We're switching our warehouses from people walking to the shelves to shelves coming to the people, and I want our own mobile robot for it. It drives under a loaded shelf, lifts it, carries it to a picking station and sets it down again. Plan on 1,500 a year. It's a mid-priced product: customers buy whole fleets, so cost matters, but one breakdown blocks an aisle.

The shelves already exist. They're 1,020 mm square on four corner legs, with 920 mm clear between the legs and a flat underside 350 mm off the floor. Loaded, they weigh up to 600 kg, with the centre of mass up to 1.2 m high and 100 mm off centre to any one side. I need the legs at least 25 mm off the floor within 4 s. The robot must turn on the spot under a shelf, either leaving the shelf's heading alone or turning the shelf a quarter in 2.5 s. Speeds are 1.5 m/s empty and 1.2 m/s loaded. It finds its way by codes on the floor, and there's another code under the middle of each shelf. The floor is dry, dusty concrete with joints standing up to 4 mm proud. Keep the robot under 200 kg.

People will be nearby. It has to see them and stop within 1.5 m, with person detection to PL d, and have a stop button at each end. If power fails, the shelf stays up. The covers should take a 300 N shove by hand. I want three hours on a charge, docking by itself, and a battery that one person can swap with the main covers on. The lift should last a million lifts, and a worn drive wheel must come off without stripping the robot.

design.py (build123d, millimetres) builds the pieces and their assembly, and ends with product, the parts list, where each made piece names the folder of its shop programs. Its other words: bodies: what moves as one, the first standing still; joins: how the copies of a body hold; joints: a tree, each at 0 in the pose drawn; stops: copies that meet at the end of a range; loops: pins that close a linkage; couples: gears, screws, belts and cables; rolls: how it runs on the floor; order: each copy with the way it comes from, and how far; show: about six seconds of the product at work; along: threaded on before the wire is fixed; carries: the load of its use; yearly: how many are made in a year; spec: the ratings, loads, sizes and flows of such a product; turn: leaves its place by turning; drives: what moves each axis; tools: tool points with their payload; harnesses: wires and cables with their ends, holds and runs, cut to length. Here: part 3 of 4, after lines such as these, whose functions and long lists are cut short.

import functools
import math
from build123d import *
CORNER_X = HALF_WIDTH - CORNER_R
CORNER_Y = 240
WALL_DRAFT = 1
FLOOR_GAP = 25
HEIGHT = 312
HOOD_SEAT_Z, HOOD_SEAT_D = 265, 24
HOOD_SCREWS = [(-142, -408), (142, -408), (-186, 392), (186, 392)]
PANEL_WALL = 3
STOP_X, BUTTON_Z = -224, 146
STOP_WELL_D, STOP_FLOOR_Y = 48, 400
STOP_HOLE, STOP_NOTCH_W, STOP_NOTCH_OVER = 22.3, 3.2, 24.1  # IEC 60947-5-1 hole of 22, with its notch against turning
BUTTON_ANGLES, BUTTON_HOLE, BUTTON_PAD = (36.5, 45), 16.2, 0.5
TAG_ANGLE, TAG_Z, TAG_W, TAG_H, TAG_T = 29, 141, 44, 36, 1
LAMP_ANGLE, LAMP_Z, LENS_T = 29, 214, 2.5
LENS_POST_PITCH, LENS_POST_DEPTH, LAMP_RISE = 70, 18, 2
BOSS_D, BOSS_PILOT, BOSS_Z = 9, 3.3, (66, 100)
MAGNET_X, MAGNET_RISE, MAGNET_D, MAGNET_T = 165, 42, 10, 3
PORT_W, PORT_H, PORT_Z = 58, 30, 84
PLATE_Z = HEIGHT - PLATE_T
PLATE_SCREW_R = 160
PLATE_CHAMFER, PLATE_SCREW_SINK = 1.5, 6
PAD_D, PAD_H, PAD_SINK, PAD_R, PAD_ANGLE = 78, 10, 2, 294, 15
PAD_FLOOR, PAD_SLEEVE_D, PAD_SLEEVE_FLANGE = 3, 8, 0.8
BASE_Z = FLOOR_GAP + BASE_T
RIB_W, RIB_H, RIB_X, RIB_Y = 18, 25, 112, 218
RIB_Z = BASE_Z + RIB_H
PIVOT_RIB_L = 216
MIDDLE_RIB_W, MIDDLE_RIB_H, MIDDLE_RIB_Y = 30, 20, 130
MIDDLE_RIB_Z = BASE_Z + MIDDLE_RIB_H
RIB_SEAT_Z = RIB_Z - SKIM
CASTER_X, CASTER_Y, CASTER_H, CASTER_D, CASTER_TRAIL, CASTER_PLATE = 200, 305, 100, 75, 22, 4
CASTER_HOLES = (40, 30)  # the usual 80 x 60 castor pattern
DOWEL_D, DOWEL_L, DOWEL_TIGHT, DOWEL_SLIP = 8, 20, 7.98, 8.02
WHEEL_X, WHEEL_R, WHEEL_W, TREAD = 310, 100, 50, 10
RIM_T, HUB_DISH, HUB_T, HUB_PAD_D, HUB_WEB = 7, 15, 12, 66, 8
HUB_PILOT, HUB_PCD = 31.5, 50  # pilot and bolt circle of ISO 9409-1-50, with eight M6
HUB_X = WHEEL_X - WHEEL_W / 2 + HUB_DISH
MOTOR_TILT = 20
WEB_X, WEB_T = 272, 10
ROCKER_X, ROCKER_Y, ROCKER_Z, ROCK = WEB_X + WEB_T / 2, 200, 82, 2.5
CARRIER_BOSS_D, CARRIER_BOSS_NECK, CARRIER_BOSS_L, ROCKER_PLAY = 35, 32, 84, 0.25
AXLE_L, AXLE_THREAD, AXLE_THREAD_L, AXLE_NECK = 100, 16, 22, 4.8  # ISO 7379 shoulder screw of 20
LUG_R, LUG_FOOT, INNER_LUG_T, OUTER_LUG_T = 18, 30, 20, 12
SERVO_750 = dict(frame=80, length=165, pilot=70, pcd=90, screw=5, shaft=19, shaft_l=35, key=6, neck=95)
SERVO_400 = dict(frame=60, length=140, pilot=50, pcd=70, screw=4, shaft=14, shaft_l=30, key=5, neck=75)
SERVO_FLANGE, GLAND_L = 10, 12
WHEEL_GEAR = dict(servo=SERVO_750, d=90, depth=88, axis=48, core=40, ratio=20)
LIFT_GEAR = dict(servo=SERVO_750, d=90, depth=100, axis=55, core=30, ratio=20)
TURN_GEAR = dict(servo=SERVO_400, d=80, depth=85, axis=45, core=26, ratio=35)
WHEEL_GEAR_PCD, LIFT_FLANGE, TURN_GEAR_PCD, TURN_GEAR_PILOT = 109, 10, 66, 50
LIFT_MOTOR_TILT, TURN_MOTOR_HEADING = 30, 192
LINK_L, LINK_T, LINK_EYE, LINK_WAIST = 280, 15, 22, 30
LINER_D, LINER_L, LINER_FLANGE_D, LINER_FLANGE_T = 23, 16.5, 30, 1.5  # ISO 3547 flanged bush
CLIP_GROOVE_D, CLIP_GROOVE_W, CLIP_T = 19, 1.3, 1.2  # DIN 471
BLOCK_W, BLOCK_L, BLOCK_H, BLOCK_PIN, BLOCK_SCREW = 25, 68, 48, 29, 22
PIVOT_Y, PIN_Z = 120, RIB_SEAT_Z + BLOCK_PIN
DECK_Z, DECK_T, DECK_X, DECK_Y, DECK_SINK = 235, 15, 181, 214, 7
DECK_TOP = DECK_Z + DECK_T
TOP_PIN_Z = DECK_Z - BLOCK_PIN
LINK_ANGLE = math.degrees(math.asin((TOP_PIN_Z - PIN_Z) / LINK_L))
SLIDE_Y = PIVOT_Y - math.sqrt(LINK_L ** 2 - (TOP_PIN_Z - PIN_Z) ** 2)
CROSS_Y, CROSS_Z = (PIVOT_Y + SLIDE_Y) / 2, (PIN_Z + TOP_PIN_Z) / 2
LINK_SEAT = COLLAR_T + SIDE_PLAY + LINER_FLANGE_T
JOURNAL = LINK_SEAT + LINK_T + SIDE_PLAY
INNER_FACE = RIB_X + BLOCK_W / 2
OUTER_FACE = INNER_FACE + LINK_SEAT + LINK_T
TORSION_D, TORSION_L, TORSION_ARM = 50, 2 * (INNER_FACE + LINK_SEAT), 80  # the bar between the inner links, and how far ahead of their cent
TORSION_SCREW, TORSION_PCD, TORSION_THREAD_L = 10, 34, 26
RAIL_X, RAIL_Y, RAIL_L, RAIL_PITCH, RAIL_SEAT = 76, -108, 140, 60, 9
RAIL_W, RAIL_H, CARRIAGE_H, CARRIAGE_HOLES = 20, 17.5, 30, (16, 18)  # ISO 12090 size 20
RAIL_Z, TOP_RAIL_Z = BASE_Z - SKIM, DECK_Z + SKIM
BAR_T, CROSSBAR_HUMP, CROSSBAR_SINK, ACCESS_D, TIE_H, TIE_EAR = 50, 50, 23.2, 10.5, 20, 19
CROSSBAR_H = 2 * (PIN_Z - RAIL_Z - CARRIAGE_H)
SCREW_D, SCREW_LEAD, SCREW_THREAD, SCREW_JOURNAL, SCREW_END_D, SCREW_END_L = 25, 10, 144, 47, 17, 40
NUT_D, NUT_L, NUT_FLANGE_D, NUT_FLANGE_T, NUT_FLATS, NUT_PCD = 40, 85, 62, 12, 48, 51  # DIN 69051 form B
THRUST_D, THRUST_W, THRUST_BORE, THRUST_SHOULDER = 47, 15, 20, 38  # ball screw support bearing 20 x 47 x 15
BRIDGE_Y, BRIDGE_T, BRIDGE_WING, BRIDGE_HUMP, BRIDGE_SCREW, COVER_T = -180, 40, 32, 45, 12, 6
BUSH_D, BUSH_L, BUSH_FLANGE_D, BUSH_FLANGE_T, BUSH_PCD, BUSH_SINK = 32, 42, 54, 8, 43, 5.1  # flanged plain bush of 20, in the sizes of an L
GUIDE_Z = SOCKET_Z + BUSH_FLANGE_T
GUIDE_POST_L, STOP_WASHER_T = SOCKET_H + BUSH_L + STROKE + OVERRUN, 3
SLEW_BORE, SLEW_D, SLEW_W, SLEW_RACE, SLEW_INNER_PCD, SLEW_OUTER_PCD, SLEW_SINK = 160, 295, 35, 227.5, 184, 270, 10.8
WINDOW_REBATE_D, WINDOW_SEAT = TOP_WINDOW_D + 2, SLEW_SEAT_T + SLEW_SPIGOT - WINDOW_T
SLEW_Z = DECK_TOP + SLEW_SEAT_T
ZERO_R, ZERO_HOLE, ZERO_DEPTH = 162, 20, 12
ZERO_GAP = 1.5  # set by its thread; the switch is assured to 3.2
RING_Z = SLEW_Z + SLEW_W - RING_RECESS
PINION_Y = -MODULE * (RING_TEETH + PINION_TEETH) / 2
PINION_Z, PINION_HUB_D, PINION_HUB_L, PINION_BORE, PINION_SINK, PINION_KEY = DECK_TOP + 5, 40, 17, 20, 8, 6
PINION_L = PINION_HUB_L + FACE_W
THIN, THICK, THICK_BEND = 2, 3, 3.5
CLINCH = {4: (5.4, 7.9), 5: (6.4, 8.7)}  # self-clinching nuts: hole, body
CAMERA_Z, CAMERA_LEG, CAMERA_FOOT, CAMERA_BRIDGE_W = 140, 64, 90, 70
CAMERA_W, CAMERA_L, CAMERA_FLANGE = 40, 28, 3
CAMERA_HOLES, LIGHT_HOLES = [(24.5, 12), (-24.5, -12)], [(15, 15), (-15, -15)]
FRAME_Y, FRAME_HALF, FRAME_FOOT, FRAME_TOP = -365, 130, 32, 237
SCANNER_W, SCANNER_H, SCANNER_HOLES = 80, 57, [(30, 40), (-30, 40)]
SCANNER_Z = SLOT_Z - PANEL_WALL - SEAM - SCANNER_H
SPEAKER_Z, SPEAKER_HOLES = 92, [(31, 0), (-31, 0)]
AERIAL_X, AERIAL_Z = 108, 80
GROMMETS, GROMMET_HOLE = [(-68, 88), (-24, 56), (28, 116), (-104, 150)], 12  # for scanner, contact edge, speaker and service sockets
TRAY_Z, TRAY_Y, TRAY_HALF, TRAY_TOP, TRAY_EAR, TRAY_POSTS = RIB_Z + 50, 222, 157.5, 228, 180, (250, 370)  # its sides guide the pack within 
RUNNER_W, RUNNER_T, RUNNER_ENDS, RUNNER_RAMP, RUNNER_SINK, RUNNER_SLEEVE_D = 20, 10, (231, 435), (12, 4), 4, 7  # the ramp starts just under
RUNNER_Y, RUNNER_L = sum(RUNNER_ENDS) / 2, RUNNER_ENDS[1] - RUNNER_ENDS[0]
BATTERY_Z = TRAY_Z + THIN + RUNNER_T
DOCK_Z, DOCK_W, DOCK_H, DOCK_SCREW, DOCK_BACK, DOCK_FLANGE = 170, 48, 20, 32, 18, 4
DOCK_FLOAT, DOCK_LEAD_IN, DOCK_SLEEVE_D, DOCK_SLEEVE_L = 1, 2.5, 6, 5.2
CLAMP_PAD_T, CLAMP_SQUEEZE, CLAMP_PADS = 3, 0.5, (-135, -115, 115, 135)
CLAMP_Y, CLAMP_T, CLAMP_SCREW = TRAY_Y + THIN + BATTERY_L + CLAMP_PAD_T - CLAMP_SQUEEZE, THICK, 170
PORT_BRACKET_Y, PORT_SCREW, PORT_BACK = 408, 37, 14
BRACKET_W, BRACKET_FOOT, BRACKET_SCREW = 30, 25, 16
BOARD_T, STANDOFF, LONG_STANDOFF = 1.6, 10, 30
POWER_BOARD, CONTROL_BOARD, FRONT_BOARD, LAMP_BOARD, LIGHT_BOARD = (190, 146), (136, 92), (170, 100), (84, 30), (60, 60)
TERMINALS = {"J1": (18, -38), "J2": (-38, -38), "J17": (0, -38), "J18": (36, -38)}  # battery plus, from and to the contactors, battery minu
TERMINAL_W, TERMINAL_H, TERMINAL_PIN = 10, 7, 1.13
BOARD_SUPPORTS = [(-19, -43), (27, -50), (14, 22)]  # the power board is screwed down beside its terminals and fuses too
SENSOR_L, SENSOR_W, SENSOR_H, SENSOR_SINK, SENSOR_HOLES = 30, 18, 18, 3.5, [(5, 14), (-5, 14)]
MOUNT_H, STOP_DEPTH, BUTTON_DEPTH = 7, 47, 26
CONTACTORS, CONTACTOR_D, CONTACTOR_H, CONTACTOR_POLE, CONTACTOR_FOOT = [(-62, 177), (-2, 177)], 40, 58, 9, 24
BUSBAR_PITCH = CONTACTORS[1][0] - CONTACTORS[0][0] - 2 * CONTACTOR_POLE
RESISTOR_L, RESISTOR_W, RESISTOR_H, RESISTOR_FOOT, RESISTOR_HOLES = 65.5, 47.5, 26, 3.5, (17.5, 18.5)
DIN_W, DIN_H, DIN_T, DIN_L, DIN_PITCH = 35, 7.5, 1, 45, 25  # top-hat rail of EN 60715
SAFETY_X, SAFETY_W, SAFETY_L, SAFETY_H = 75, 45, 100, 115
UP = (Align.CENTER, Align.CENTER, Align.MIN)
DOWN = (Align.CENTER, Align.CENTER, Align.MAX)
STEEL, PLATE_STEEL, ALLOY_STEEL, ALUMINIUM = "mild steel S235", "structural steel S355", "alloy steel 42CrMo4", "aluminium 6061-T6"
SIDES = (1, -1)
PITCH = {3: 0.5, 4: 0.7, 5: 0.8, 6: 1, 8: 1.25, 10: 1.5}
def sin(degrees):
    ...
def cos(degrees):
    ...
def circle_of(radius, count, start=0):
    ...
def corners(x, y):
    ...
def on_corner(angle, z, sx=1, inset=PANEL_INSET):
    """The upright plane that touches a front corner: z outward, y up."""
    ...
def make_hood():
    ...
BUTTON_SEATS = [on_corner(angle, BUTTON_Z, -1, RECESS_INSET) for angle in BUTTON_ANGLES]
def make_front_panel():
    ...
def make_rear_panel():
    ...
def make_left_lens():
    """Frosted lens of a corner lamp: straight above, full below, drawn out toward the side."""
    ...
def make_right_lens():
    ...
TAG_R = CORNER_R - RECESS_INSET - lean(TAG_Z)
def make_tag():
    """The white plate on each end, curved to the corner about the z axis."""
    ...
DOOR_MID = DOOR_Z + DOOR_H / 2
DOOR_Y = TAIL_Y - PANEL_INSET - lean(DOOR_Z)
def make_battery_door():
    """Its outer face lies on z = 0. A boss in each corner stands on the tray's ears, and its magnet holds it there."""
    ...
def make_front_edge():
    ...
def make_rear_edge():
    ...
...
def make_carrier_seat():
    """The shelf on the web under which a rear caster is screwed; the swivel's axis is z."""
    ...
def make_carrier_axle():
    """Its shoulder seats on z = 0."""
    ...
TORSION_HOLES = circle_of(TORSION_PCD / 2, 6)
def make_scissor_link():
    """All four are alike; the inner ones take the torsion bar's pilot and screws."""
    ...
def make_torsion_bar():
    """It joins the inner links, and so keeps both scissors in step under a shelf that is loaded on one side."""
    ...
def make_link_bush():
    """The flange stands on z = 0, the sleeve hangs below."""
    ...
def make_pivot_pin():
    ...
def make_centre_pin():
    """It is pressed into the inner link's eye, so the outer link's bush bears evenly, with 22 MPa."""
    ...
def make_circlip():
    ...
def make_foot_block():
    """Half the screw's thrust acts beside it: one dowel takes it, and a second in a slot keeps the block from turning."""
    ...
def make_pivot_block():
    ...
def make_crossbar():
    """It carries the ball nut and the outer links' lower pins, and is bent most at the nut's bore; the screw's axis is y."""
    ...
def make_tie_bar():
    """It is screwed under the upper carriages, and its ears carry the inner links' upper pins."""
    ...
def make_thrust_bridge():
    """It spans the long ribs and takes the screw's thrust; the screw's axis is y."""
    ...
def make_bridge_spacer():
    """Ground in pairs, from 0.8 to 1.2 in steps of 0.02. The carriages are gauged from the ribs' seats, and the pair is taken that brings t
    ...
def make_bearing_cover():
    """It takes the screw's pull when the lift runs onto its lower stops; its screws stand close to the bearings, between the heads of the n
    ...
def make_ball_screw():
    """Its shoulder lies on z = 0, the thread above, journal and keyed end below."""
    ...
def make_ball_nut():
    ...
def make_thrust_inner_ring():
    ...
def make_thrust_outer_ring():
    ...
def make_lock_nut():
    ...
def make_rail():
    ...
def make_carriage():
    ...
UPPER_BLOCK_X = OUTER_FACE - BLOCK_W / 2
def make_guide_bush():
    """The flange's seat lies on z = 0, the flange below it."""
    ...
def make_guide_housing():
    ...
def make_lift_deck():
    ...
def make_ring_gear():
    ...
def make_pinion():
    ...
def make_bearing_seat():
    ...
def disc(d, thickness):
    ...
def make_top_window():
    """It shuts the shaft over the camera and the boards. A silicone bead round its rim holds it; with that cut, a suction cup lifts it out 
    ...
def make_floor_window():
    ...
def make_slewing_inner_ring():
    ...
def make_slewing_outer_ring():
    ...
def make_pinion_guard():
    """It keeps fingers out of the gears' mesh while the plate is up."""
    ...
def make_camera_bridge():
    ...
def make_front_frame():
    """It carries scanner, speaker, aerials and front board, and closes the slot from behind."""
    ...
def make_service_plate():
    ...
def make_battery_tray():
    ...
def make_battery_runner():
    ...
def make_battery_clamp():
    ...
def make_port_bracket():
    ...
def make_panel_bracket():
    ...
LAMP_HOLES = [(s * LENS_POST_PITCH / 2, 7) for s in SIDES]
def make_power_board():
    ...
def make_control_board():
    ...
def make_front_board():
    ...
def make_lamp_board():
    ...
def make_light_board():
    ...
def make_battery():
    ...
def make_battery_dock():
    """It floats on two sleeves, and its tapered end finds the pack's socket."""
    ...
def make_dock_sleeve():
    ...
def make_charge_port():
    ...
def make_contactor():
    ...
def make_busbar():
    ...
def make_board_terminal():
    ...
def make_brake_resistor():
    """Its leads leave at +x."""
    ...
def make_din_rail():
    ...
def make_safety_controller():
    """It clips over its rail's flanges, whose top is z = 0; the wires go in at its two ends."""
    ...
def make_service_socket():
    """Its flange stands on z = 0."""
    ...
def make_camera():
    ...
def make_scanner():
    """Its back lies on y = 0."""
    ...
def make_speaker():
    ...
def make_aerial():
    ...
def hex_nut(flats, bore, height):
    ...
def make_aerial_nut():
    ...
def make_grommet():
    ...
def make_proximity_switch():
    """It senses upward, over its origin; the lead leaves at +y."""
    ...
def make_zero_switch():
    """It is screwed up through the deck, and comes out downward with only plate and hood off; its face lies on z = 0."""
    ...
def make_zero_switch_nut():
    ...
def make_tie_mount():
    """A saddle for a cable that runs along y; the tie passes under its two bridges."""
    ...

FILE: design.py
def make_stop_body():
    with BuildPart() as body:
        Cylinder(14.75, 11, align=UP)
        fillet(body.edges().group_by(Axis.Z)[-1], 1.2)
        Cylinder(11, 13, align=DOWN)
        Box(STOP_NOTCH_W - 0.4, 12.6, 2, align=(Align.CENTER, Align.MIN, Align.MAX))
        with Locations((0, 0, 11)):
            Hole(9.17, 6)
    return body.part


def make_stop_head():
    with BuildPart() as head:
        with Locations((0, 0, 20)):
            Cylinder(20, 19, align=UP)
            fillet(head.edges().sort_by(Axis.Z)[-1], 9.5)
            fillet(head.edges().sort_by(Axis.Z)[0], 1.5)
            Cylinder(9.02, 9.8, align=DOWN)
    return head.part


def make_stop_nut():
    """As it sits behind a panel of 2."""
    with BuildPart() as nut:
        with Locations((0, 0, -2)):
            Cylinder(14.5, 6, align=DOWN)
        with PolarLocations(14.5, 12):
            Hole(1.45)
        Hole(11)
    return nut.part


def make_stop_contacts():
    with BuildPart() as contacts:
        with Locations((0, 0, -13)):
            Box(29.5, 29.5, 6, align=DOWN)
        fillet(contacts.edges().filter_by(Axis.Z), 2)
        with Locations([(s * 5, 0, -STOP_DEPTH) for s in SIDES]):
            Box(9.7, 38, STOP_DEPTH - 19, align=UP)
        with Locations([(x, y, 8 - STOP_DEPTH) for x, y in corners(5, 19)]):  # the wires go in at the blocks' ends
            Box(4.5, 12, 4.5, mode=Mode.SUBTRACT)
        with Locations([(x, y, -STOP_DEPTH) for x, y in corners(5, 14)]):  # sunk terminal screws
            Cylinder(3.25, 6, mode=Mode.SUBTRACT)
            with Locations((0, 0, 1)):
                Cylinder(2.75, 2.4, align=UP)
                Box(5.5, 1, 1.6, mode=Mode.SUBTRACT)
    return contacts.part


def make_button():
    return turned([(0, -BUTTON_DEPTH), (14, -BUTTON_DEPTH), (14, -14), (16, -14), (16, 0), (19, 0), (19, 1), (16, 2.5), (13, 2.5), (13, 1.5), (12, 1.5), (12, 3), (0, 3.5)])


def make_button_nut():
    return hex_nut(19, 16, 3)


def make_magnet():
    return disc(MAGNET_D, MAGNET_T)


def make_clamp_pad():
    return turned([(0, 0), (10, 0), (8.4, -CLAMP_PAD_T), (0, -CLAMP_PAD_T)])


# ---------------------------------------------------------------- fasteners

HEADS = {  # diameter, height, across the socket
    "ISO4762": {3: (5.5, 3, 2.5), 4: (7, 4, 3), 5: (8.5, 5, 4), 6: (10, 6, 5), 8: (13, 8, 6), 10: (16, 10, 8)},
    "ISO7380": {3: (5.7, 1.65, 2), 5: (9.5, 2.75, 3), 6: (10.5, 3.3, 4), 8: (14, 4.4, 5), 10: (17.5, 5.5, 6)},
    "TAPPING": {2.9: (5.5, 2.4, 2), 4.2: (8, 3.5, 3)},
}


@functools.cache
def make_screw(standard, d, length):
    across, high, socket = HEADS[standard][d]
    with BuildPart() as screw:
        with BuildSketch(Plane.XZ):
            with BuildLine():
                rim, top = ((across / 2, 0.15 * high), (0.62 * socket, high)) if standard == "ISO7380" else ((across / 2, 0.9 * high), (0.45 * across, high))
                tip = [(0.1 * d, -length), (d / 2, 0.8 * d - length)] if standard == "TAPPING" else [(d / 2 - 0.4, -length), (d / 2, 0.4 - length)]
                Polyline(top, (0, high), (0, -length), *tip, (d / 2, 0), (across / 2, 0), rim)
                RadiusArc(top, rim, 0.6 * across) if standard == "ISO7380" else Line(top, rim)
            make_face()
        revolve(axis=Axis.Z)
        with BuildSketch(Plane.XY.offset(high)):
            RegularPolygon(socket / 2, 6, major_radius=False)
        extrude(amount=-0.55 * high, mode=Mode.SUBTRACT)
    return screw.part


def standoff(thread, flats, length, stud, depth=None):
    with BuildPart() as pillar:
        with BuildSketch():
            RegularPolygon(flats / 2, 6, major_radius=False)
        extrude(amount=length)
        Cylinder(thread / 2, stud, align=DOWN)
        with Locations((0, 0, length)):
            Hole(thread / 2, depth or stud + 1)
    return pillar.part


def make_board_standoff():
    return standoff(3, 5.5, STANDOFF, 6)


def make_long_standoff():
    return standoff(3, 5.5, LONG_STANDOFF, 6)


def make_jack_post():
    return standoff(3, 4.75, 6, 6, 4)


def make_tray_standoff():
    return standoff(5, 10, TRAY_Z - RIB_Z, 10)


def clinch_nut(thread):
    shank, body = CLINCH[thread]
    return turned([(thread, -0.9), (shank, -0.9), (shank, 0), (body, 0), (body, 2), (thread, 2)])


def make_dock_nut():
    return clinch_nut(4)


def make_clamp_nut():
    return clinch_nut(5)


def make_stop_washer():
    return ring(28, 9, STOP_WASHER_T)


def make_pinion_washer():
    return ring(24, 8.4, 2)


def make_pad_sleeve():
    top = PAD_FLOOR + PAD_SLEEVE_FLANGE
    return turned([(6.4, 0), (PAD_SLEEVE_D, 0), (PAD_SLEEVE_D, PAD_FLOOR), (12.5, PAD_FLOOR), (12.5, top), (6.4, top)])


def make_runner_sleeve():
    return ring(RUNNER_SLEEVE_D, 5.3, RUNNER_T - RUNNER_SINK)


def make_hood_washer():
    return ring(12, 6.4, 1.6)


def make_dowel():
    return turned([(0, 0), (DOWEL_D - 1.6, 0), (DOWEL_D, 0.8), (DOWEL_D, DOWEL_L - 0.8), (DOWEL_D - 1.6, DOWEL_L), (0, DOWEL_L)])


# ---------------------------------------------------------------- where the copies stand

FLIP = Rot(0, 180, 0)


def each(places, points, z=0, turn=Location()):
    """A place for every point, at the height z, in each of the given frames."""
    return [at * Pos(x, y, z) * turn for at in places for x, y in points]


def upright(points, z, turn=Location()):
    return each([Location()], points, z, turn)


def outward(s, x, y, z, tilt=0):
    """On the side s, with z pointing out of the robot and x to the rear."""
    return facing((s * x, y, z), (s, 0, 0), (0, cos(tilt), sin(tilt)))


def both_sides(x, thickness, y, z):
    """A flat piece on each side, both the same way round, with their inner faces so far from the middle."""
    return [outward(1, face, y, z) for face in (x, -x - thickness)]


def rearward(x, y, z):
    return facing((x, y, z), (0, 1, 0), (-1, 0, 0))


def forward(x, y, z):
    return facing((x, y, z), (0, -1, 0))


MIDDLE = [(0, 0)]
WHEEL_GEARS = [outward(s, WEB_X, 0, WHEEL_R, MOTOR_TILT) for s in SIDES]
WHEELS = [outward(s, HUB_X, 0, WHEEL_R, MOTOR_TILT) for s in SIDES]
LIFT_GEAR_AT = facing((0, BRIDGE_Y - BRIDGE_T, PIN_Z), (0, 1, 0), (cos(LIFT_MOTOR_TILT), 0, sin(LIFT_MOTOR_TILT)))
TURN_GEAR_AT = Pos(0, PINION_Y, DECK_Z) * Rot(0, 0, TURN_MOTOR_HEADING)
BIG_SERVOS = [at * motor_seat(WHEEL_GEAR) for at in WHEEL_GEARS] + [LIFT_GEAR_AT * motor_seat(LIFT_GEAR)]
TURN_SERVO = TURN_GEAR_AT * motor_seat(TURN_GEAR)
ROCKERS = [outward(s, ROCKER_X, ROCKER_Y, ROCKER_Z) for s in SIDES]
LUG_FACE = BOSS_END + LINER_FLANGE_T + ROCKER_PLAY
GUIDE_BUSHES = upright(GUIDES, GUIDE_Z)
SCREW_AT = rearward(0, BRIDGE_Y, PIN_Z)
NUT_AT = rearward(0, SLIDE_Y - BAR_T / 2, PIN_Z)
BLOCKS = [Pos(s * RIB_X, PIVOT_Y, PIN_Z) * Rot(0, 0, 90) for s in SIDES] + [Pos(s * UPPER_BLOCK_X, PIVOT_Y, TOP_PIN_Z) * Rot(0, 0, 90) * FLIP for s in SIDES]
# left and right on the lower blocks, the tie bar, the crossbar and the upper blocks
PINS = [outward(s, *at) for at in ((INNER_FACE, PIVOT_Y, PIN_Z), (INNER_FACE, SLIDE_Y, TOP_PIN_Z), (OUTER_FACE, SLIDE_Y, PIN_Z), (OUTER_FACE, PIVOT_Y, TOP_PIN_Z)) for s in SIDES]
CENTRE_PINS = [outward(s, OUTER_FACE, CROSS_Y, CROSS_Z) for s in SIDES]
LINKS = [outward(s, face + LINK_SEAT, CROSS_Y, CROSS_Z, tilt) for face, tilt in ((INNER_FACE, -LINK_ANGLE), (OUTER_FACE, LINK_ANGLE)) for s in SIDES]
TORSION_SEATS = each(LINKS[:2], [(-TORSION_ARM, 0)])
PINION_AT = Pos(0, PINION_Y, PINION_Z)
CAMERAS = [Pos(0, 0, CAMERA_Z), Pos(0, 0, CAMERA_Z - THICK) * FLIP]
LIGHTS = each(CAMERAS, MIDDLE, CAMERA_L + STANDOFF)
LENSES = [end * on_corner(LAMP_ANGLE, LAMP_Z, s).location for end in ENDS for s in SIDES]
LAMPS = each(LENSES, [(0, LAMP_RISE - LAMP_HOLES[0][1])], -LENS_POST_DEPTH - BOARD_T)
STOPS = [end * forward(STOP_X, -STOP_FLOOR_Y, BUTTON_Z) for end in ENDS]
BUTTONS = [seat.offset(BUTTON_PAD).location for seat in BUTTON_SEATS]
BUTTON_NAMES = {"Power button": "latching", "Reset button": "momentary"}
DOOR_AT = rearward(0, DOOR_Y, DOOR_MID)
DOCK_AT = forward(0, TRAY_Y, DOCK_Z)
PORT_AT = rearward(0, PORT_BRACKET_Y - DOCK_FLANGE, PORT_Z)
SPEAKER_AT = forward(0, FRAME_Y - THICK, SPEAKER_Z)
AERIALS = [forward(s * AERIAL_X, FRAME_Y - THICK, AERIAL_Z) for s in SIDES]
MOUNTS = [Pos(RIB_MOUNT_X, MIDDLE_RIB_Y, MIDDLE_RIB_Z), *upright(FLOOR_MOUNTS, BASE_Z), *upright(REAR_MOUNTS, BASE_Z, Rot(0, 0, 90)), *[rearward(x, FRAME_Y, z) * Rot(0, 0, 90) for x, z in FRAME_MOUNTS],
          *[outward(s, TRAY_HALF, *TRAY_MOUNT, 50) for s in SIDES], Pos(*DECK_MOUNT, DECK_Z) * FLIP]
BOARD_SEATS = [*each([POWER_AT], board_holes(POWER_BOARD)), *each([CONTROL_AT], board_holes(CONTROL_BOARD)), *each([FRONT_AT], board_holes(FRONT_BOARD)), *each(LIGHTS, LIGHT_HOLES)]
TRAY_FEET = [(s * RIB_X, y) for s in SIDES for y in TRAY_POSTS]
POLES = [(x + s * CONTACTOR_POLE, y) for x, y in CONTACTORS for s in (-1, 1)]
POLE_Z = BASE_Z + CONTACTOR_H
PADS = circle_of(PAD_R, 4, PAD_ANGLE)
DIN_AT = Pos(SAFETY_X, MIDDLE_RIB_Y, MIDDLE_RIB_Z)

# Machine screws go in with medium thread-locker; those on poles and terminals go in dry.
SCREWS = {  # standard, size, length, places
    "Caster screw": ("ISO7380", 8, 12, each(upright(CASTERS, CASTER_H), corners(*CASTER_HOLES), -CASTER_PLATE, FLIP)),
    "Rod foot screw": ("ISO7380", 8, 20, upright(GUIDES, FLOOR_GAP, FLIP)),
    "Wheel reducer screw": ("ISO4762", 5, 20, each(WHEEL_GEARS, circle_of(WHEEL_GEAR_PCD / 2, 8), WEB_T)),
    "Wheel screw": ("ISO4762", 6, 20, each(WHEELS, circle_of(HUB_PCD / 2, 8), HUB_T)),
    "Servo 750 screw": ("ISO4762", 5, 20, each(BIG_SERVOS, servo_holes(SERVO_750), -SERVO_FLANGE, FLIP)),
    "Servo 400 screw": ("ISO4762", 4, 20, each([TURN_SERVO], servo_holes(SERVO_400), -SERVO_FLANGE, FLIP)),
    "Rail screw": ("ISO4762", 5, 14, upright(RAIL_HOLES, RAIL_Z + RAIL_SEAT)),
    "Deck rail screw": ("ISO4762", 5, 20, upright(RAIL_HOLES, TOP_RAIL_Z - RAIL_SEAT, FLIP)),
    "Crossbar screw": ("ISO4762", 5, 30, each([Pos(0, SLIDE_Y, PIN_Z)], CARRIAGE_SCREWS, CROSSBAR_H / 2 - CROSSBAR_SINK)),
    "Tie bar screw": ("ISO4762", 5, 25, each([Pos(0, SLIDE_Y, TOP_PIN_Z)], CARRIAGE_SCREWS, -TIE_H, FLIP)),
    "Target screw": ("ISO4762", 8, 8, upright([(at.position.X, SLIDE_Y) for at in LIFT_SENSORS], PIN_Z - CROSSBAR_H / 2, FLIP)),
    "Nut screw": ("ISO7380", 6, 25, each([NUT_AT], NUT_HOLES, -NUT_FLANGE_T, FLIP)),
    "Cover screw": ("ISO7380", 6, 20, each([SCREW_AT], COVER_HOLES, COVER_T)),
    "Lift reducer screw": ("ISO4762", 6, 50, each([SCREW_AT], LIFT_GEAR_HOLES)),
    "Bridge screw": ("ISO4762", 8, 45, each([Pos(0, BRIDGE_Y - BRIDGE_T / 2)], corners(RIB_X, BRIDGE_SCREW), RIB_SEAT_Z + BRIDGE_WING)),
    "Block screw": ("ISO4762", 8, 60, each(BLOCKS, [(s * BLOCK_SCREW, 0) for s in SIDES], BLOCK_H - BLOCK_PIN)),
    "Torsion bar screw": ("ISO4762", TORSION_SCREW, 35, each(TORSION_SEATS, TORSION_HOLES, LINK_T)),  # class 12.9, tightened to 75 N m
    "Guide bush screw": ("ISO4762", 5, 14, each(GUIDE_BUSHES, BUSH_HOLES, BUSH_SINK - BUSH_FLANGE_T, FLIP)),
    "Guide housing screw": ("ISO4762", 5, 25, each(upright(GUIDES, DECK_TOP), BUSH_HOLES)),
    "Stop screw": ("ISO4762", 8, 16, upright(GUIDES, BASE_Z + GUIDE_POST_L + STOP_WASHER_T)),
    "Turn reducer screw": ("ISO4762", 5, 25, upright(TURN_GEAR_HOLES, DECK_TOP)),
    "Pinion screw": ("ISO7380", 8, 16, each([PINION_AT], MIDDLE, PINION_L - PINION_SINK + 2)),
    "Guard screw": ("ISO4762", 4, 10, upright(GUARD_HOLES, DECK_TOP + THIN)),
    "Inner ring screw": ("ISO7380", 10, 30, upright(SLEW_HOLES, DECK_Z + DECK_SINK, FLIP)),
    "Outer ring screw": ("ISO4762", 10, 35, upright(circle_of(SLEW_OUTER_PCD / 2, 12), SLEW_Z + SLEW_SINK, FLIP)),
    "Plate screw": ("ISO7380", 10, 20, upright(circle_of(PLATE_SCREW_R, 4, 45), HEIGHT - PLATE_SCREW_SINK)),
    "Pad screw": ("ISO7380", 6, 12, upright(PADS, HEIGHT - PAD_SINK + PAD_FLOOR + PAD_SLEEVE_FLANGE)),
    "Switch screw": ("ISO4762", 3, 20, each(LIFT_SENSORS, SENSOR_HOLES, SENSOR_H - SENSOR_SINK)),
    "Camera screw": ("ISO4762", 3, 6, each(CAMERAS, CAMERA_HOLES, CAMERA_FLANGE)),
    "Camera bridge screw": ("ISO4762", 4, 8, upright(CAMERA_FEET, BASE_Z + THICK)),
    "Board screw": ("ISO4762", 3, 6, each(BOARD_SEATS, MIDDLE, BOARD_T)),
    "Support screw": ("ISO4762", 3, 6, each([POWER_AT], BOARD_SUPPORTS, BOARD_T)),
    "Contactor screw": ("ISO4762", 4, 10, upright(CONTACTOR_FEET, BASE_Z + 4)),
    "Busbar screw": ("ISO4762", 5, 8, upright(POLES[1:3], POLE_Z + THIN)),
    "Terminal screw": ("ISO4762", 5, 8, upright(POLES[::3], POLE_Z + 1) + each([POWER_AT], TERMINALS.values(), BOARD_T + TERMINAL_H + 1)),
    "Resistor screw": ("ISO4762", 4, 8, each([RESISTOR_AT], corners(*RESISTOR_HOLES), RESISTOR_FOOT)),
    "DIN rail screw": ("ISO4762", 4, 10, each([DIN_AT], DIN_HOLES, DIN_T)),
    "Service screw": ("ISO4762", 3, 8, each([SERVICE_AT], SERVICE_FEET, THICK)),
    "Mount screw": ("ISO7380", 3, 5, each(MOUNTS[:14] + MOUNTS[16:], MIDDLE, 2)),
    "Frame screw": ("ISO4762", 5, 8, upright(FRAME_FEET + PORT_FEET, BASE_Z + THICK)),
    "Scanner screw": ("ISO4762", 4, 10, [rearward(x, FRAME_Y, SCANNER_Z + z) for x, z in SCANNER_HOLES]),
    "Speaker screw": ("ISO4762", 3, 6, each([SPEAKER_AT], SPEAKER_HOLES, 3)),
    "Port screw": ("ISO4762", 4, 10, each([PORT_AT], [(s * PORT_SCREW, 0) for s in SIDES], 0, FLIP)),
    "Dock screw": ("ISO4762", 4, 10, each([DOCK_AT], [(s * DOCK_SCREW, 0) for s in SIDES], DOCK_SLEEVE_L)),
    "Tray screw": ("ISO7380", 5, 16, upright(TRAY_FEET, BATTERY_Z - RUNNER_SINK)),
    "Clamp screw": ("ISO7380", 5, 8, [rearward(s * CLAMP_SCREW, CLAMP_Y + CLAMP_T, DOOR_MID) for s in SIDES]),
    "Bracket screw": ("ISO4762", 5, 8, each(BRACKETS, [(0, BRACKET_SCREW)], THICK)),
    "Panel screw": ("TAPPING", 4.2, 13, [at * rearward(0, THICK, z - BASE_Z) for at in BRACKETS for z in BOSS_Z]),
    "Lamp screw": ("TAPPING", 2.9, 9.5, each(LAMPS, LAMP_HOLES, 0, FLIP)),
    "Post foot screw": ("ISO7380", 6, 16, upright(HOOD_SCREWS, FLOOR_GAP, FLIP)),
    "Hood screw": ("ISO7380", 6, 16, upright(HOOD_SCREWS, HOOD_SEAT_Z + 1.6)),
}

PLACES = {
    "Base": [Pos(0, 0, FLOOR_GAP)],
    "Long rib": [Pos(s * RIB_X, 0, BASE_Z) for s in SIDES],
    "Cross rib": upright([*corners(2 * RIB_X, RIB_Y)[:2], (0, RIB_Y)], BASE_Z),
    "Pivot rib": [Pos(s * (RIB_X + (RIB_W + PIVOT_RIB_L) / 2), RIB_Y, BASE_Z) for s in SIDES],
    "Middle rib": [Pos(0, MIDDLE_RIB_Y, BASE_Z)],
    "Inner lug": both_sides(ROCKER_X - LUG_FACE - INNER_LUG_T, INNER_LUG_T, ROCKER_Y, ROCKER_Z),
    "Outer lug": both_sides(ROCKER_X + LUG_FACE, OUTER_LUG_T, ROCKER_Y, ROCKER_Z),
    "Caster seat": upright(CASTERS[:2], BASE_Z),
    "Caster lid": upright(CASTERS[:2], CASTER_H),
    **dict.fromkeys(("Caster plate", "Caster fork"), upright(CASTERS, CASTER_H)),
    "Caster wheel": [Pos(x, y) * outward(s, 6.1, CASTER_TRAIL, CASTER_D / 2) for x, y in CASTERS for s in SIDES],
    "Post socket": upright(GUIDES, BASE_Z),
    **dict.fromkeys(("Hood", "Front panel", "Front skirt", "Front edge", "Front frame", "Battery tray", "Port bracket"), [Location()]),
    **dict.fromkeys(("Rear panel", "Rear skirt", "Rear edge"), [REAR]),
    "Carrier web": both_sides(WEB_X, WEB_T, 0, WHEEL_R),
    "Carrier boss": ROCKERS,
    "Carrier seat": [Pos(*at, CASTER_H) * turn for at, turn in zip(CASTERS[2:], ENDS)],
    "Carrier bush": [at * turn * Pos(0, 0, BOSS_END) for at in ROCKERS for turn in (Rot(0, 0, 90), FLIP * Rot(0, 0, 90))],
    "Carrier axle": each(ROCKERS, MIDDLE, -LUG_FACE),
    **dict.fromkeys(("Wheel reducer", "Wheel reducer output"), WHEEL_GEARS),
    "Wheel reducer input": BIG_SERVOS[:2],
    **dict.fromkeys(("Servo 750", "Servo 750 shaft"), BIG_SERVOS),
    **dict.fromkeys(("Wheel hub", "Tyre"), WHEELS),
    "Rail": [Pos(s * RAIL_X, RAIL_Y, z) * turn for z, turn in ((RAIL_Z, Location()), (TOP_RAIL_Z, FLIP)) for s in SIDES],
    "Carriage": [Pos(s * RAIL_X, SLIDE_Y, z) * turn for z, turn in ((RAIL_Z, Location()), (TOP_RAIL_Z, FLIP)) for s in SIDES],
    "Crossbar": [Pos(0, SLIDE_Y, PIN_Z)],
    "Tie bar": [Pos(0, SLIDE_Y, TOP_PIN_Z)],
    "Thrust bridge": [Pos(0, BRIDGE_Y - BRIDGE_T / 2, PIN_Z)],
    "Bridge spacer": [Pos(s * RIB_X, BRIDGE_Y - BRIDGE_T / 2, RIB_SEAT_Z) for s in SIDES],
    **dict.fromkeys(("Ball screw", "Bearing cover", "Lift reducer output"), [SCREW_AT]),
    "Ball nut": [NUT_AT],
    **dict.fromkeys(("Thrust inner ring", "Thrust outer ring"), [SCREW_AT * Pos(0, 0, -k * THRUST_W) for k in (2, 1)]),
    "Lock nut": [SCREW_AT * Pos(0, 0, -2 * THRUST_W - 16)],
    "Screw key": [SCREW_AT * SCREW_KEY_AT],
    "Lift reducer": [LIFT_GEAR_AT],
    "Lift reducer input": BIG_SERVOS[2:],
    "Foot block": BLOCKS[:2],
    "Pivot block": BLOCKS[2:],
    "Dowel": [Pos(s * x, y, z - DOWEL_L / 2) for x, y, z in (*[(RIB_X, y, RIB_SEAT_Z) for y in RIB_DOWELS], (UPPER_BLOCK_X, PIVOT_Y, DECK_Z)) for s in SIDES],
    "Pivot pin": PINS,
    "Centre pin": CENTRE_PINS,
    "Scissor link": LINKS,
    "Torsion bar": each(TORSION_SEATS[:1], MIDDLE, -TORSION_L / 2),
    "Link bush": each(LINKS, [(s * LINK_L / 2, 0) for s in SIDES], 0, FLIP) + each(LINKS[2:], MIDDLE, 0, FLIP),
    "Circlip": each(PINS + CENTRE_PINS, MIDDLE, JOURNAL + CLIP_GROOVE_W - CLIP_T),
    "Guide post": upright(GUIDES, BASE_Z),
    **dict.fromkeys(("Guide bush", "Guide housing"), GUIDE_BUSHES),
    "Stop washer": upright(GUIDES, BASE_Z + GUIDE_POST_L),
    "Lift deck": [Pos(0, 0, DECK_Z)],
    "Bearing seat": [Pos(0, 0, DECK_TOP)],
    "Top window": [Pos(0, 0, DECK_TOP + WINDOW_SEAT)],
    "Floor window": [Pos(0, 0, BASE_Z)],
    **dict.fromkeys(("Slewing inner ring", "Slewing outer ring"), [Pos(0, 0, SLEW_Z)]),
    "Ring gear": [Pos(0, 0, RING_Z)],
    **dict.fromkeys(("Pinion", "Turn reducer output"), [PINION_AT]),
    "Pinion key": [PINION_AT * PINION_KEY_AT],
    "Pinion washer": [PINION_AT * Pos(0, 0, PINION_L - PINION_SINK)],
    "Pinion guard": [Pos(0, 0, DECK_TOP)],
    "Turn reducer": [TURN_GEAR_AT],
    **dict.fromkeys(("Turn reducer input", "Servo 400", "Servo 400 shaft"), [TURN_SERVO]),
    "Plate": [Pos(0, 0, PLATE_Z)],
    **dict.fromkeys(("Pad", "Pad sleeve"), upright(PADS, HEIGHT - PAD_SINK)),
    "Proximity switch": LIFT_SENSORS,
    "Zero switch": [Pos(-ZERO_R, 0, RING_Z - ZERO_GAP)],
    "Zero switch nut": [Pos(-ZERO_R, 0, DECK_Z)],
    "Camera bridge": [Pos(0, 0, BASE_Z)],
    "Camera": CAMERAS,
    "Light board": LIGHTS,
    "Power board": [POWER_AT],
    "Control board": [CONTROL_AT],
    "Front board": [FRONT_AT],
    "Board standoff": each(BOARD_SEATS[:4] + BOARD_SEATS[8:], MIDDLE, -STANDOFF),
    "Long standoff": each(BOARD_SEATS[4:8], MIDDLE, -LONG_STANDOFF) + each([SERVICE_AT], SERVICE_FEET, -LONG_STANDOFF),
    "Board terminal": each([POWER_AT], TERMINALS.values(), BOARD_T),
    "Brake resistor": [RESISTOR_AT],
    "DIN rail": [DIN_AT],
    "Safety controller": [DIN_AT * Pos(0, 0, DIN_H)],
    "Service plate": [SERVICE_AT],
    "Service socket": each([SERVICE_AT], SERVICE_SOCKETS, THICK),
    "Jack post": each(each([SERVICE_AT], SERVICE_SOCKETS), JACK_POSTS, THICK + 1),
    "Board support": each([POWER_AT], BOARD_SUPPORTS, -STANDOFF),
    "Contactor": upright(CONTACTORS, BASE_Z),
    "Busbar": [Pos(POLES[1][0] + BUSBAR_PITCH / 2, POLES[1][1], POLE_Z)],
    "Tie mount": MOUNTS,
    "Scanner": [Pos(0, FRAME_Y - THICK, SCANNER_Z)],
    "Speaker": [SPEAKER_AT],
    "Aerial": AERIALS,
    "Aerial nut": each(AERIALS, MIDDLE, -THICK),
    "Grommet": [forward(x, FRAME_Y, z) for x, z in GROMMETS],
    "Tray standoff": upright(TRAY_FEET, RIB_Z),
    "Battery runner": [Pos(s * RIB_X, RUNNER_Y, TRAY_Z + THIN) for s in SIDES],
    "Runner sleeve": upright(TRAY_FEET, TRAY_Z + THIN),
    "Battery": [Pos(0, TRAY_Y + THIN, BATTERY_Z)],
    "Battery dock": [DOCK_AT],
    "Dock sleeve": each([DOCK_AT], [(s * DOCK_SCREW, 0) for s in SIDES]),
    "Dock nut": [rearward(s * DOCK_SCREW, TRAY_Y + THIN, DOCK_Z) for s in SIDES],
    "Clamp nut": [forward(s * CLAMP_SCREW, CLAMP_Y - THIN, DOOR_MID) for s in SIDES],
    "Battery clamp": [rearward(0, CLAMP_Y, DOOR_MID)],
    "Clamp pad": [rearward(x, CLAMP_Y, DOOR_MID) for x in CLAMP_PADS],
    "Charge port": [PORT_AT],
    "Port nut": [rearward(s * PORT_SCREW, PORT_BRACKET_Y + THICK, PORT_Z) for s in SIDES],
    "Panel bracket": BRACKETS,
    "Left lens": LENSES[::2],
    "Right lens": LENSES[1::2],
    "Lamp board": LAMPS,
    "Tag": [end * Pos(CORNER_X, -CORNER_Y, TAG_Z) * Rot(0, 0, TAG_ANGLE - 90) * Pos(TAG_R, 0) * Rot(0, -WALL_DRAFT, 0) * Pos(-TAG_R, 0) for end in ENDS],
    **dict.fromkeys(("Stop body", "Stop head", "Stop contacts"), STOPS),
    "Stop nut": each(STOPS, MIDDLE, 2 - PANEL_WALL),
    **{name: [at] for name, at in zip(BUTTON_NAMES, BUTTONS)},
    **{f"{name} nut": each([at], MIDDLE, -PANEL_WALL - 3 * BUTTON_PAD) for name, at in zip(BUTTON_NAMES, BUTTONS)},
    "Battery door": [DOOR_AT],
    "Magnet": [rearward(x, CLAMP_Y, DOOR_MID + z) for x, z in corners(MAGNET_X, MAGNET_RISE)],
    "Hood post": upright(HOOD_SCREWS, BASE_Z),
    "Hood washer": upright(HOOD_SCREWS, HOOD_SEAT_Z),
    **{name: row[3] for name, row in SCREWS.items()},
}


def copies(name, piece=None):
    piece = piece or make_screw(*SCREWS[name][:3])
    return [place * piece for place in PLACES[name]]


if __name__ == "__main__":
    assembly = Compound(children=[
        *copies("Base", make_base()),  # Base
        *copies("Long rib", make_long_rib()),  # Long rib
        *copies("Cross rib", make_cross_rib()),  # Cross rib
        *copies("Pivot rib", make_pivot_rib()),  # Pivot rib
        *copies("Middle rib", make_middle_rib()),  # Middle rib
        *copies("Inner lug", make_inner_lug()),  # Inner lug
        *copies("Outer lug", make_outer_lug()),  # Outer lug
        *copies("Caster seat", make_caster_seat()),  # Caster seat
        *copies("Caster lid", make_caster_lid()),  # Caster lid
        *copies("Caster plate", make_caster_plate()),  # Caster plate
        *copies("Caster fork", make_caster_fork()),  # Caster fork
        *copies("Caster wheel", make_caster_wheel()),  # Caster wheel
        *copies("Post socket", make_post_socket()),  # Post socket
        *copies("Hood", make_hood()),  # Hood
        *copies("Front panel", make_front_panel()),  # Front panel
        *copies("Front skirt", make_front_skirt()),  # Front skirt
        *copies("Front edge", make_front_edge()),  # Front edge
        *copies("Front frame", make_front_frame()),  # Front frame
        *copies("Battery tray", make_battery_tray()),  # Battery tray
        *copies("Port bracket", make_port_bracket()),  # Port bracket
        *copies("Rear panel", make_rear_panel()),  # Rear panel
        *copies("Rear skirt", make_rear_skirt()),  # Rear skirt
        *copies("Rear edge", make_rear_edge()),  # Rear edge
        *copies("Carrier web", make_carrier_web()),  # Carrier web
        *copies("Carrier boss", make_carrier_boss()),  # Carrier boss
        *copies("Carrier seat", make_carrier_seat()),  # Carrier seat
        *copies("Carrier bush", make_link_bush()),  # Carrier bush
        *copies("Carrier axle", make_carrier_axle()),  # Carrier axle
        *copies("Wheel reducer", make_wheel_reducer()),  # Wheel reducer
        *copies("Wheel reducer output", make_wheel_reducer_output()),  # Wheel reducer output
        *copies("Wheel reducer input", make_wheel_reducer_input()),  # Wheel reducer input
        *copies("Servo 750", make_servo_750()),  # Servo 750
        *copies("Servo 750 shaft", make_servo_750_shaft()),  # Servo 750 shaft
        *copies("Wheel hub", make_wheel_hub()),  # Wheel hub
        *copies("Tyre", make_tyre()),  # Tyre
        *copies("Rail", make_rail()),  # Rail
        *copies("Carriage", make_carriage()),  # Carriage
        *copies("Crossbar", make_crossbar()),  # Crossbar
        *copies("Tie bar", make_tie_bar()),  # Tie bar
        *copies("Thrust bridge", make_thrust_bridge()),  # Thrust bridge
        *copies("Bridge spacer", make_bridge_spacer()),  # Bridge spacer
        *copies("Ball screw", make_ball_screw()),  # Ball screw
        *copies("Bearing cover", make_bearing_cover()),  # Bearing cover
        *copies("Lift reducer output", make_lift_reducer_output()),  # Lift reducer output
        *copies("Ball nut", make_ball_nut()),  # Ball nut
        *copies("Thrust inner ring", make_thrust_inner_ring()),  # Thrust inner ring
        *copies("Thrust outer ring", make_thrust_outer_ring()),  # Thrust outer ring
        *copies("Lock nut", make_lock_nut()),  # Lock nut
        *copies("Screw key", make_screw_key()),  # Screw key
        *copies("Lift reducer", make_lift_reducer()),  # Lift reducer
        *copies("Lift reducer input", make_lift_reducer_input()),  # Lift reducer input
        *copies("Foot block", make_foot_block()),  # Foot block
        *copies("Pivot block", make_pivot_block()),  # Pivot block
        *copies("Dowel", make_dowel()),  # Dowel
        *copies("Pivot pin", make_pivot_pin()),  # Pivot pin
        *copies("Centre pin", make_centre_pin()),  # Centre pin
        *copies("Scissor link", make_scissor_link()),  # Scissor link
        *copies("Torsion bar", make_torsion_bar()),  # Torsion bar
        *copies("Link bush", make_link_bush()),  # Link bush
        *copies("Circlip", make_circlip()),  # Circlip
        *copies("Guide post", make_guide_post()),  # Guide post
        *copies("Guide bush", make_guide_bush()),  # Guide bush
        *copies("Guide housing", make_guide_housing()),  # Guide housing
        *copies("Stop washer", make_stop_washer()),  # Stop washer
        *copies("Lift deck", make_lift_deck()),  # Lift deck
        *copies("Bearing seat", make_bearing_seat()),  # Bearing seat
        *copies("Top window", make_top_window()),  # Top window
        *copies("Floor window", make_floor_window()),  # Floor window
        *copies("Slewing inner ring", make_slewing_inner_ring()),  # Slewing inner ring
        *copies("Slewing outer ring", make_slewing_outer_ring()),  # Slewing outer ring
        *copies("Ring gear", make_ring_gear()),  # Ring gear
        *copies("Pinion", make_pinion()),  # Pinion
        *copies("Turn reducer output", make_turn_reducer_output()),  # Turn reducer output
        *copies("Pinion key", make_pinion_key()),  # Pinion key
        *copies("Pinion washer", make_pinion_washer()),  # Pinion washer
        *copies("Pinion guard", make_pinion_guard()),  # Pinion guard
        *copies("Turn reducer", make_turn_reducer()),  # Turn reducer
        *copies("Turn reducer input", make_turn_reducer_input()),  # Turn reducer input
        *copies("Servo 400", make_servo_400()),  # Servo 400
        *copies("Servo 400 shaft", make_servo_400_shaft()),  # Servo 400 shaft
        *copies("Plate", make_plate()),  # Plate
        *copies("Pad", make_pad()),  # Pad
        *copies("Pad sleeve", make_pad_sleeve()),  # Pad sleeve
        *copies("Proximity switch", make_proximity_switch()),  # Proximity switch
        *copies("Zero switch", make_zero_switch()),  # Zero switch
        *copies("Zero switch nut", make_zero_switch_nut()),  # Zero switch nut
        *copies("Camera bridge", make_camera_bridge()),  # Camera bridge
        *copies("Camera", make_camera()),  # Camera
        *copies("Light board", make_light_board()),  # Light board
        *copies("Power board", make_power_board()),  # Power board
        *copies("Control board", make_control_board()),  # Control board
        *copies("Front board", make_front_board()),  # Front board
        *copies("Board standoff", make_board_standoff()),  # Board standoff
        *copies("Long standoff", make_long_standoff()),  # Long standoff
        *copies("Board terminal", make_board_terminal()),  # Board terminal
        *copies("Brake resistor", make_brake_resistor()),  # Brake resistor
        *copies("DIN rail", make_din_rail()),  # DIN rail
        *copies("Safety controller", make_safety_controller()),  # Safety controller
        *copies("Service plate", make_service_plate()),  # Service plate
        *copies("Service socket", make_service_socket()),  # Service socket
        *copies("Jack post", make_jack_post()),  # Jack post
        *copies("Board support", make_board_standoff()),  # Board support
        *copies("Contactor", make_contactor()),  # Contactor
        *copies("Busbar", make_busbar()),  # Busbar
        *copies("Tie mount", make_tie_mount()),  # Tie mount
        *copies("Scanner", make_scanner()),  # Scanner
        *copies("Speaker", make_speaker()),  # Speaker
        *copies("Aerial", make_aerial()),  # Aerial
        *copies("Aerial nut", make_aerial_nut()),  # Aerial nut
        *copies("Grommet", make_grommet()),  # Grommet
        *copies("Tray standoff", make_tray_standoff()),  # Tray standoff
        *copies("Battery runner", make_battery_runner()),  # Battery runner
        *copies("Runner sleeve", make_runner_sleeve()),  # Runner sleeve

        *copies("Battery", make_battery()),  # Battery
        *copies("Battery dock", make_battery_dock()),  # Battery dock
        *copies("Dock sleeve", make_dock_sleeve()),  # Dock sleeve
        *copies("Dock nut", make_dock_nut()),  # Dock nut
        *copies("Clamp nut", make_clamp_nut()),  # Clamp nut
        *copies("Battery clamp", make_battery_clamp()),  # Battery clamp
        *copies("Clamp pad", make_clamp_pad()),  # Clamp pad
        *copies("Charge port", make_charge_port()),  # Charge port
        *copies("Port nut", make_dock_nut()),  # Port nut
        *copies("Panel bracket", make_panel_bracket()),  # Panel bracket
        *copies("Left lens", make_left_lens()),  # Left lens
        *copies("Right lens", make_right_lens()),  # Right lens
        *copies("Lamp board", make_lamp_board()),  # Lamp board
        *copies("Tag", make_tag()),  # Tag
        *copies("Stop body", make_stop_body()),  # Stop body
        *copies("Stop head", make_stop_head()),  # Stop head
        *copies("Stop contacts", make_stop_contacts()),  # Stop contacts
        *copies("Stop nut", make_stop_nut()),  # Stop nut
        *copies("Power button", make_button()),  # Power button
        *copies("Reset button", make_button()),  # Reset button
        *copies("Power button nut", make_button_nut()),  # Power button nut
        *copies("Reset button nut", make_button_nut()),  # Reset button nut
        *copies("Battery door", make_battery_door()),  # Battery door
        *copies("Magnet", make_magnet()),  # Magnet
        *copies("Hood post", make_hood_post()),  # Hood post
        *copies("Hood washer", make_hood_washer()),  # Hood washer
        *copies("Caster screw"),  # Caster screw
        *copies("Rod foot screw"),  # Rod foot screw
        *copies("Wheel reducer screw"),  # Wheel reducer screw
        *copies("Wheel screw"),  # Wheel screw
        *copies("Servo 750 screw"),  # Servo 750 screw
        *copies("Servo 400 screw"),  # Servo 400 screw
        *copies("Rail screw"),  # Rail screw
        *copies("Deck rail screw"),  # Deck rail screw
        *copies("Crossbar screw"),  # Crossbar screw
        *copies("Tie bar screw"),  # Tie bar screw
        *copies("Target screw"),  # Target screw
        *copies("Nut screw"),  # Nut screw
        *copies("Cover screw"),  # Cover screw
        *copies("Lift reducer screw"),  # Lift reducer screw
        *copies("Bridge screw"),  # Bridge screw
        *copies("Block screw"),  # Block screw
        *copies("Torsion bar screw"),  # Torsion bar screw
        *copies("Guide bush screw"),  # Guide bush screw
        *copies("Guide housing screw"),  # Guide housing screw
        *copies("Stop screw"),  # Stop screw
        *copies("Turn reducer screw"),  # Turn reducer screw
        *copies("Pinion screw"),  # Pinion screw
        *copies("Guard screw"),  # Guard screw
        *copies("Inner ring screw"),  # Inner ring screw
        *copies("Outer ring screw"),  # Outer ring screw
        *copies("Plate screw"),  # Plate screw
        *copies("Pad screw"),  # Pad screw
        *copies("Switch screw"),  # Switch screw
        *copies("Camera screw"),  # Camera screw
        *copies("Camera bridge screw"),  # Camera bridge screw
        *copies("Board screw"),  # Board screw
        *copies("Support screw"),  # Support screw
        *copies("Contactor screw"),  # Contactor screw
        *copies("Busbar screw"),  # Busbar screw
        *copies("Terminal screw"),  # Terminal screw
        *copies("Resistor screw"),  # Resistor screw
        *copies("DIN rail screw"),  # DIN rail screw
        *copies("Service screw"),  # Service screw
        *copies("Mount screw"),  # Mount screw
        *copies("Frame screw"),  # Frame screw
        *copies("Scanner screw"),  # Scanner screw
        *copies("Speaker screw"),  # Speaker screw
        *copies("Port screw"),  # Port screw
        *copies("Dock screw"),  # Dock screw
        *copies("Tray screw"),  # Tray screw
        *copies("Clamp screw"),  # Clamp screw
        *copies("Bracket screw"),  # Bracket screw
        *copies("Panel screw"),  # Panel screw
        *copies("Lamp screw"),  # Lamp screw
        *copies("Post foot screw"),  # Post foot screw
        *copies("Hood screw"),  # Hood screw
    ])


# ---------------------------------------------------------------- the product

def every(*names):
    return [f"{name}-{k + 1}" for name in names for k in range(len(PLACES[name]))]


def share(k, count, *names):
    """The k-th of count equal shares of each piece's copies."""
    return [copy for name in names for copy in every(name)[k * len(PLACES[name]) // count:(k + 1) * len(PLACES[name]) // count]]


def some(name, *numbers):
    return [f"{name}-{k}" for k in numbers]


def xyz(vector):
    return [round(v, 4) + 0 for v in Vector(vector)]


def axis_of(place, way=1):
    return xyz(place.z_axis.direction * way)


def made(material, finish, *names):
    return {name: {"folder": name.lower().replace(" ", "_"), "material": material, "finish": finish} for name in names}


def bought(what, material, finish, grams, *threads, **words):
    return {"bought": what, "material": material, "finish": finish, "grams": grams, **({"threads": sum(threads, [])} if threads else {}), **words}


def thread(d, points, start, end, place=Location(), male=False, pitch=None):
    return [{"male": male, "d": d, "pitch": pitch or PITCH[d], "from": xyz((place * Pos(x, y, start)).position), "to": xyz((place * Pos(x, y, end)).position)} for x, y in points]


def servo_threads(gear):
    return thread(gear["servo"]["screw"], servo_holes(gear["servo"]), 0, 12, motor_seat(gear))


ORANGE, BLACK_PLASTIC, BLACK_PAINT = "#f4481a plastic", "#151517 plastic", "#18181a paint"
BIG_SERVO = "servo motor 48 V 750 W, 2.4 N m, 3000 rpm, 80 flange, with encoder, 24 V spring brake and built-in CANopen driver with safe stop 1 and safe encoder output"
SMALL_SERVO = "servo motor 48 V 400 W, 1.27 N m, 3000 rpm, 60 flange, with encoder, 24 V spring brake and built-in CANopen driver with safe stop 1 and safe encoder output"
WHEEL_REDUCER = "right-angle planetary reducer size 90, 20:1, sealed flange output on taper roller bearings"
LIFT_REDUCER = "right-angle hypoid reducer size 90, 20:1, keyed hollow shaft 17"
TURN_REDUCER = "right-angle planetary reducer size 80, 35:1, keyed shaft 20"
CASTER = "twin-wheel swivel castor for guided vehicles, 75 polyurethane, 100 high, 300 kg"
RAIL = f"profile rail and carriage 20, standard, {RAIL_L} long, 17.8 kN"
BALL_SCREW = f"ball screw and nut 25 x 10, thread {SCREW_THREAD} long, 29 kN"
THRUST_BEARING = "angular contact ball screw support bearing 20 x 47 x 15, sealed, 21.9 kN"
SLEWING_BEARING = "bolted crossed roller bearing 160 x 295 x 35, static 173 kN"
STOP_BUTTON = "emergency stop button 22 mm, 40 mm head, twist release, 2 NC"
EDGE = "safety contact edge 28 x 7, self-adhesive, 1 NC, 24 V 0.5 A, made to length for the"
AERIAL = "Wi-Fi stub aerial 2.4 GHz, bulkhead, with coax lead"
ZERO_SWITCH = "inductive proximity switch, barrel M12 x 1 with lock nut, 4 mm flush, PNP, 24 V 0.2 W, with lead"
BUTTON = "panel push button 16 mm, {}, 1 NO, 24 V 2 A"
DOCK = "floating blind-mate battery connector 2 x 80 A and 2 signal pins, with leads"

PIECES = {
    **made("ABS", ORANGE, "Hood", "Battery door"),
    **made("ABS", BLACK_PLASTIC, "Front panel", "Rear panel"),
    **made("ABS", "white plastic", "Tag"),
    **made("PC", "#c8d2f0 plastic", "Left lens", "Right lens"),
    **made("rubber NBR", "black rubber", "Pad"),
    **made("rubber", "dark grey rubber", "Tyre"),
    **made(ALUMINIUM, "#2a2a2e paint", "Plate"),
    **made(PLATE_STEEL, BLACK_PAINT, "Base", "Inner lug", "Outer lug"),
    **made(STEEL, BLACK_PAINT, "Long rib", "Cross rib", "Pivot rib", "Middle rib", "Caster seat", "Caster lid", "Post socket", "Front skirt", "Rear skirt", "Front frame", "Service plate"),
    **made(PLATE_STEEL, "grey paint", "Carrier web", "Carrier boss", "Carrier seat"),
    **made(STEEL, "zinc steel", "Pinion guard", "Camera bridge", "Battery tray", "Battery clamp", "Port bracket", "Panel bracket"),
    **made(PLATE_STEEL, "zinc steel", "Scissor link", "Bearing cover"),
    **made(PLATE_STEEL, "blackened steel", "Crossbar", "Torsion bar"),
    **made("hardened shaft steel", "ground steel", "Guide post"),
    **made(STEEL, "ground steel", "Bridge spacer"),
    **made("cast iron", "blackened steel", "Wheel hub"),
    **made(ALLOY_STEEL, "blackened steel", "Pivot pin", "Centre pin", "Ring gear", "Pinion"),
    **made(ALUMINIUM, "aluminium", "Tie bar", "Thrust bridge", "Foot block", "Pivot block", "Guide housing", "Lift deck"),
    **made(ALUMINIUM, "black anodised aluminium", "Bearing seat", "Hood post"),
    **made("acetal (POM)", "white plastic", "Battery runner"),
    **made("copper", "copper", "Busbar"),
    **made("FR4", "green plastic", "Power board", "Control board", "Front board", "Lamp board", "Light board"),
    "Caster plate": bought(CASTER, "zinc steel", "zinc steel", 420),
    "Caster fork": bought(CASTER, "zinc steel", "zinc steel", 480),
    "Caster wheel": bought(CASTER, "PA6", "#8a3a22 plastic", 190),
    "Servo 750": bought(BIG_SERVO, "aluminium", "black paint", 3290),
    "Servo 750 shaft": bought(BIG_SERVO, "steel", "bright steel", 210),
    "Servo 400": bought(SMALL_SERVO, "aluminium", "black paint", 1790),
    "Servo 400 shaft": bought(SMALL_SERVO, "steel", "bright steel", 110),
    "Wheel reducer": bought(WHEEL_REDUCER, "aluminium", "aluminium", 2900, servo_threads(WHEEL_GEAR), thread(5, circle_of(WHEEL_GEAR_PCD / 2, 8), 0, -8)),
    "Wheel reducer input": bought(WHEEL_REDUCER, "steel", "bright steel", 280),
    "Wheel reducer output": bought(WHEEL_REDUCER, "steel", "bright steel", 1100, thread(6, circle_of(HUB_PCD / 2, 8), HUB_X - WEB_X, HUB_X - WEB_X - 10)),
    "Lift reducer": bought(LIFT_REDUCER, "aluminium", "aluminium", 2400, servo_threads(LIFT_GEAR), thread(6, LIFT_GEAR_HOLES, 0, -LIFT_FLANGE, Rot(0, 0, LIFT_MOTOR_TILT))),
    "Lift reducer input": bought(LIFT_REDUCER, "steel", "bright steel", 300),
    "Lift reducer output": bought(LIFT_REDUCER, "steel", "bright steel", 290),
    "Turn reducer": bought(TURN_REDUCER, "aluminium", "aluminium", 1800, servo_threads(TURN_GEAR), thread(5, circle_of(TURN_GEAR_PCD / 2, 4, 45), 0, -14)),
    "Turn reducer input": bought(TURN_REDUCER, "steel", "bright steel", 170),
    "Turn reducer output": bought(TURN_REDUCER, "steel", "bright steel", 450, thread(8, MIDDLE, SHAFT_TOP, SHAFT_TOP - 18)),
    "Carrier axle": bought("shoulder screw 20 x 100, M16, ISO 7379, 12.9", "alloy steel 12.9", "blackened steel", 346, thread(AXLE_THREAD, MIDDLE, -AXLE_NECK, -AXLE_THREAD_L, male=True, pitch=2)),
    "Guide bush": bought("self-lubricating plain guide bush 20 x 32 x 42, flanged, bronze with graphite plugs", "bronze", "bronze", 240),
    "Rail": bought(RAIL, "bearing steel", "ground steel", 309),
    "Carriage": bought(RAIL, "bearing steel", "ground steel", 300, thread(5, corners(*CARRIAGE_HOLES), CARRIAGE_H, CARRIAGE_H - 6)),
    "Ball screw": bought(BALL_SCREW, "bearing steel", "bright steel", 690, thread(SCREW_D, MIDDLE, 0, SCREW_THREAD, male=True, pitch=SCREW_LEAD),
                         thread(THRUST_BORE, MIDDLE, -SCREW_JOURNAL, 2 - 2 * THRUST_W, male=True, pitch=1)),
    "Ball nut": bought(BALL_SCREW, "bearing steel", "grey steel", 572, thread(SCREW_D, MIDDLE, -NUT_FLANGE_T, NUT_L - NUT_FLANGE_T, pitch=SCREW_LEAD)),
    "Thrust inner ring": bought(THRUST_BEARING, "bearing steel", "ground steel", 55),
    "Thrust outer ring": bought(THRUST_BEARING, "bearing steel", "ground steel", 80),
    "Lock nut": bought("precision bearing lock nut M20 x 1", "steel", "blackened steel", 60, thread(THRUST_BORE, MIDDLE, 0, 16, pitch=1)),
    "Screw key": bought("parallel key DIN 6885 A 5 x 5 x 28", "steel", "bright steel", 5),
    "Pinion key": bought("parallel key DIN 6885 A 6 x 6 x 25", "steel", "bright steel", 7),
    **dict.fromkeys(("Link bush", "Carrier bush"), bought("flanged composite bush 20 x 23 x 16.5, flange 30", "bronze", "bronze", 16)),
    "Circlip": bought("shaft circlip DIN 471 20 x 1.2, groove 19 x 1.3", "spring steel", "blackened steel", 1.3, flexible=True),
    "Slewing inner ring": bought(SLEWING_BEARING, "bearing steel", "blackened steel", 4854, thread(10, SLEW_HOLES, 0, SLEW_W)),
    "Slewing outer ring": bought(SLEWING_BEARING, "bearing steel", "ground steel", 6546),
    "Stop washer": bought("extra large washer ISO 7094 M8, 9 x 28 x 3", "steel", "zinc steel", 13),
    "Pinion washer": bought("large washer ISO 7093 M8, 8.4 x 24 x 2", "steel", "zinc steel", 6),
    "Pad sleeve": bought("flanged compression limiter for M6, 8 x 3", "steel", "blackened steel", 1),
    "Runner sleeve": bought("compression limiter for M5, 7 x 6", "steel", "zinc steel", 0.8),
    "Hood washer": {"bought": "ISO7089 M6", "finish": "blackened steel"},
    **dict.fromkeys(("Dock nut", "Port nut"), {"bought": "CLINCH M4"}),
    "Clamp nut": {"bought": "CLINCH M5"},
    "Dowel": bought(f"hardened dowel pin {DOWEL_D} m6 x {DOWEL_L}, steel, ISO 8734", "hardened steel, 60 HRC", "ground steel", 7.9),
    "Magnet": {"bought": f"MAGNET {MAGNET_D}x{MAGNET_T}"},
    "Board standoff": bought("hexagon standoff M3 x 10, male and female", "brass", "brass", 2, thread(3, MIDDLE, 0, -6, male=True), thread(3, MIDDLE, STANDOFF, STANDOFF - 7)),
    "Long standoff": bought("hexagon standoff M3 x 30, male and female", "brass", "brass", 6, thread(3, MIDDLE, 0, -6, male=True), thread(3, MIDDLE, LONG_STANDOFF, LONG_STANDOFF - 7)),
    "Jack post": bought("D-sub jack post M3 x 6", "brass", "bright steel", 1, thread(3, MIDDLE, 0, -6, male=True)),
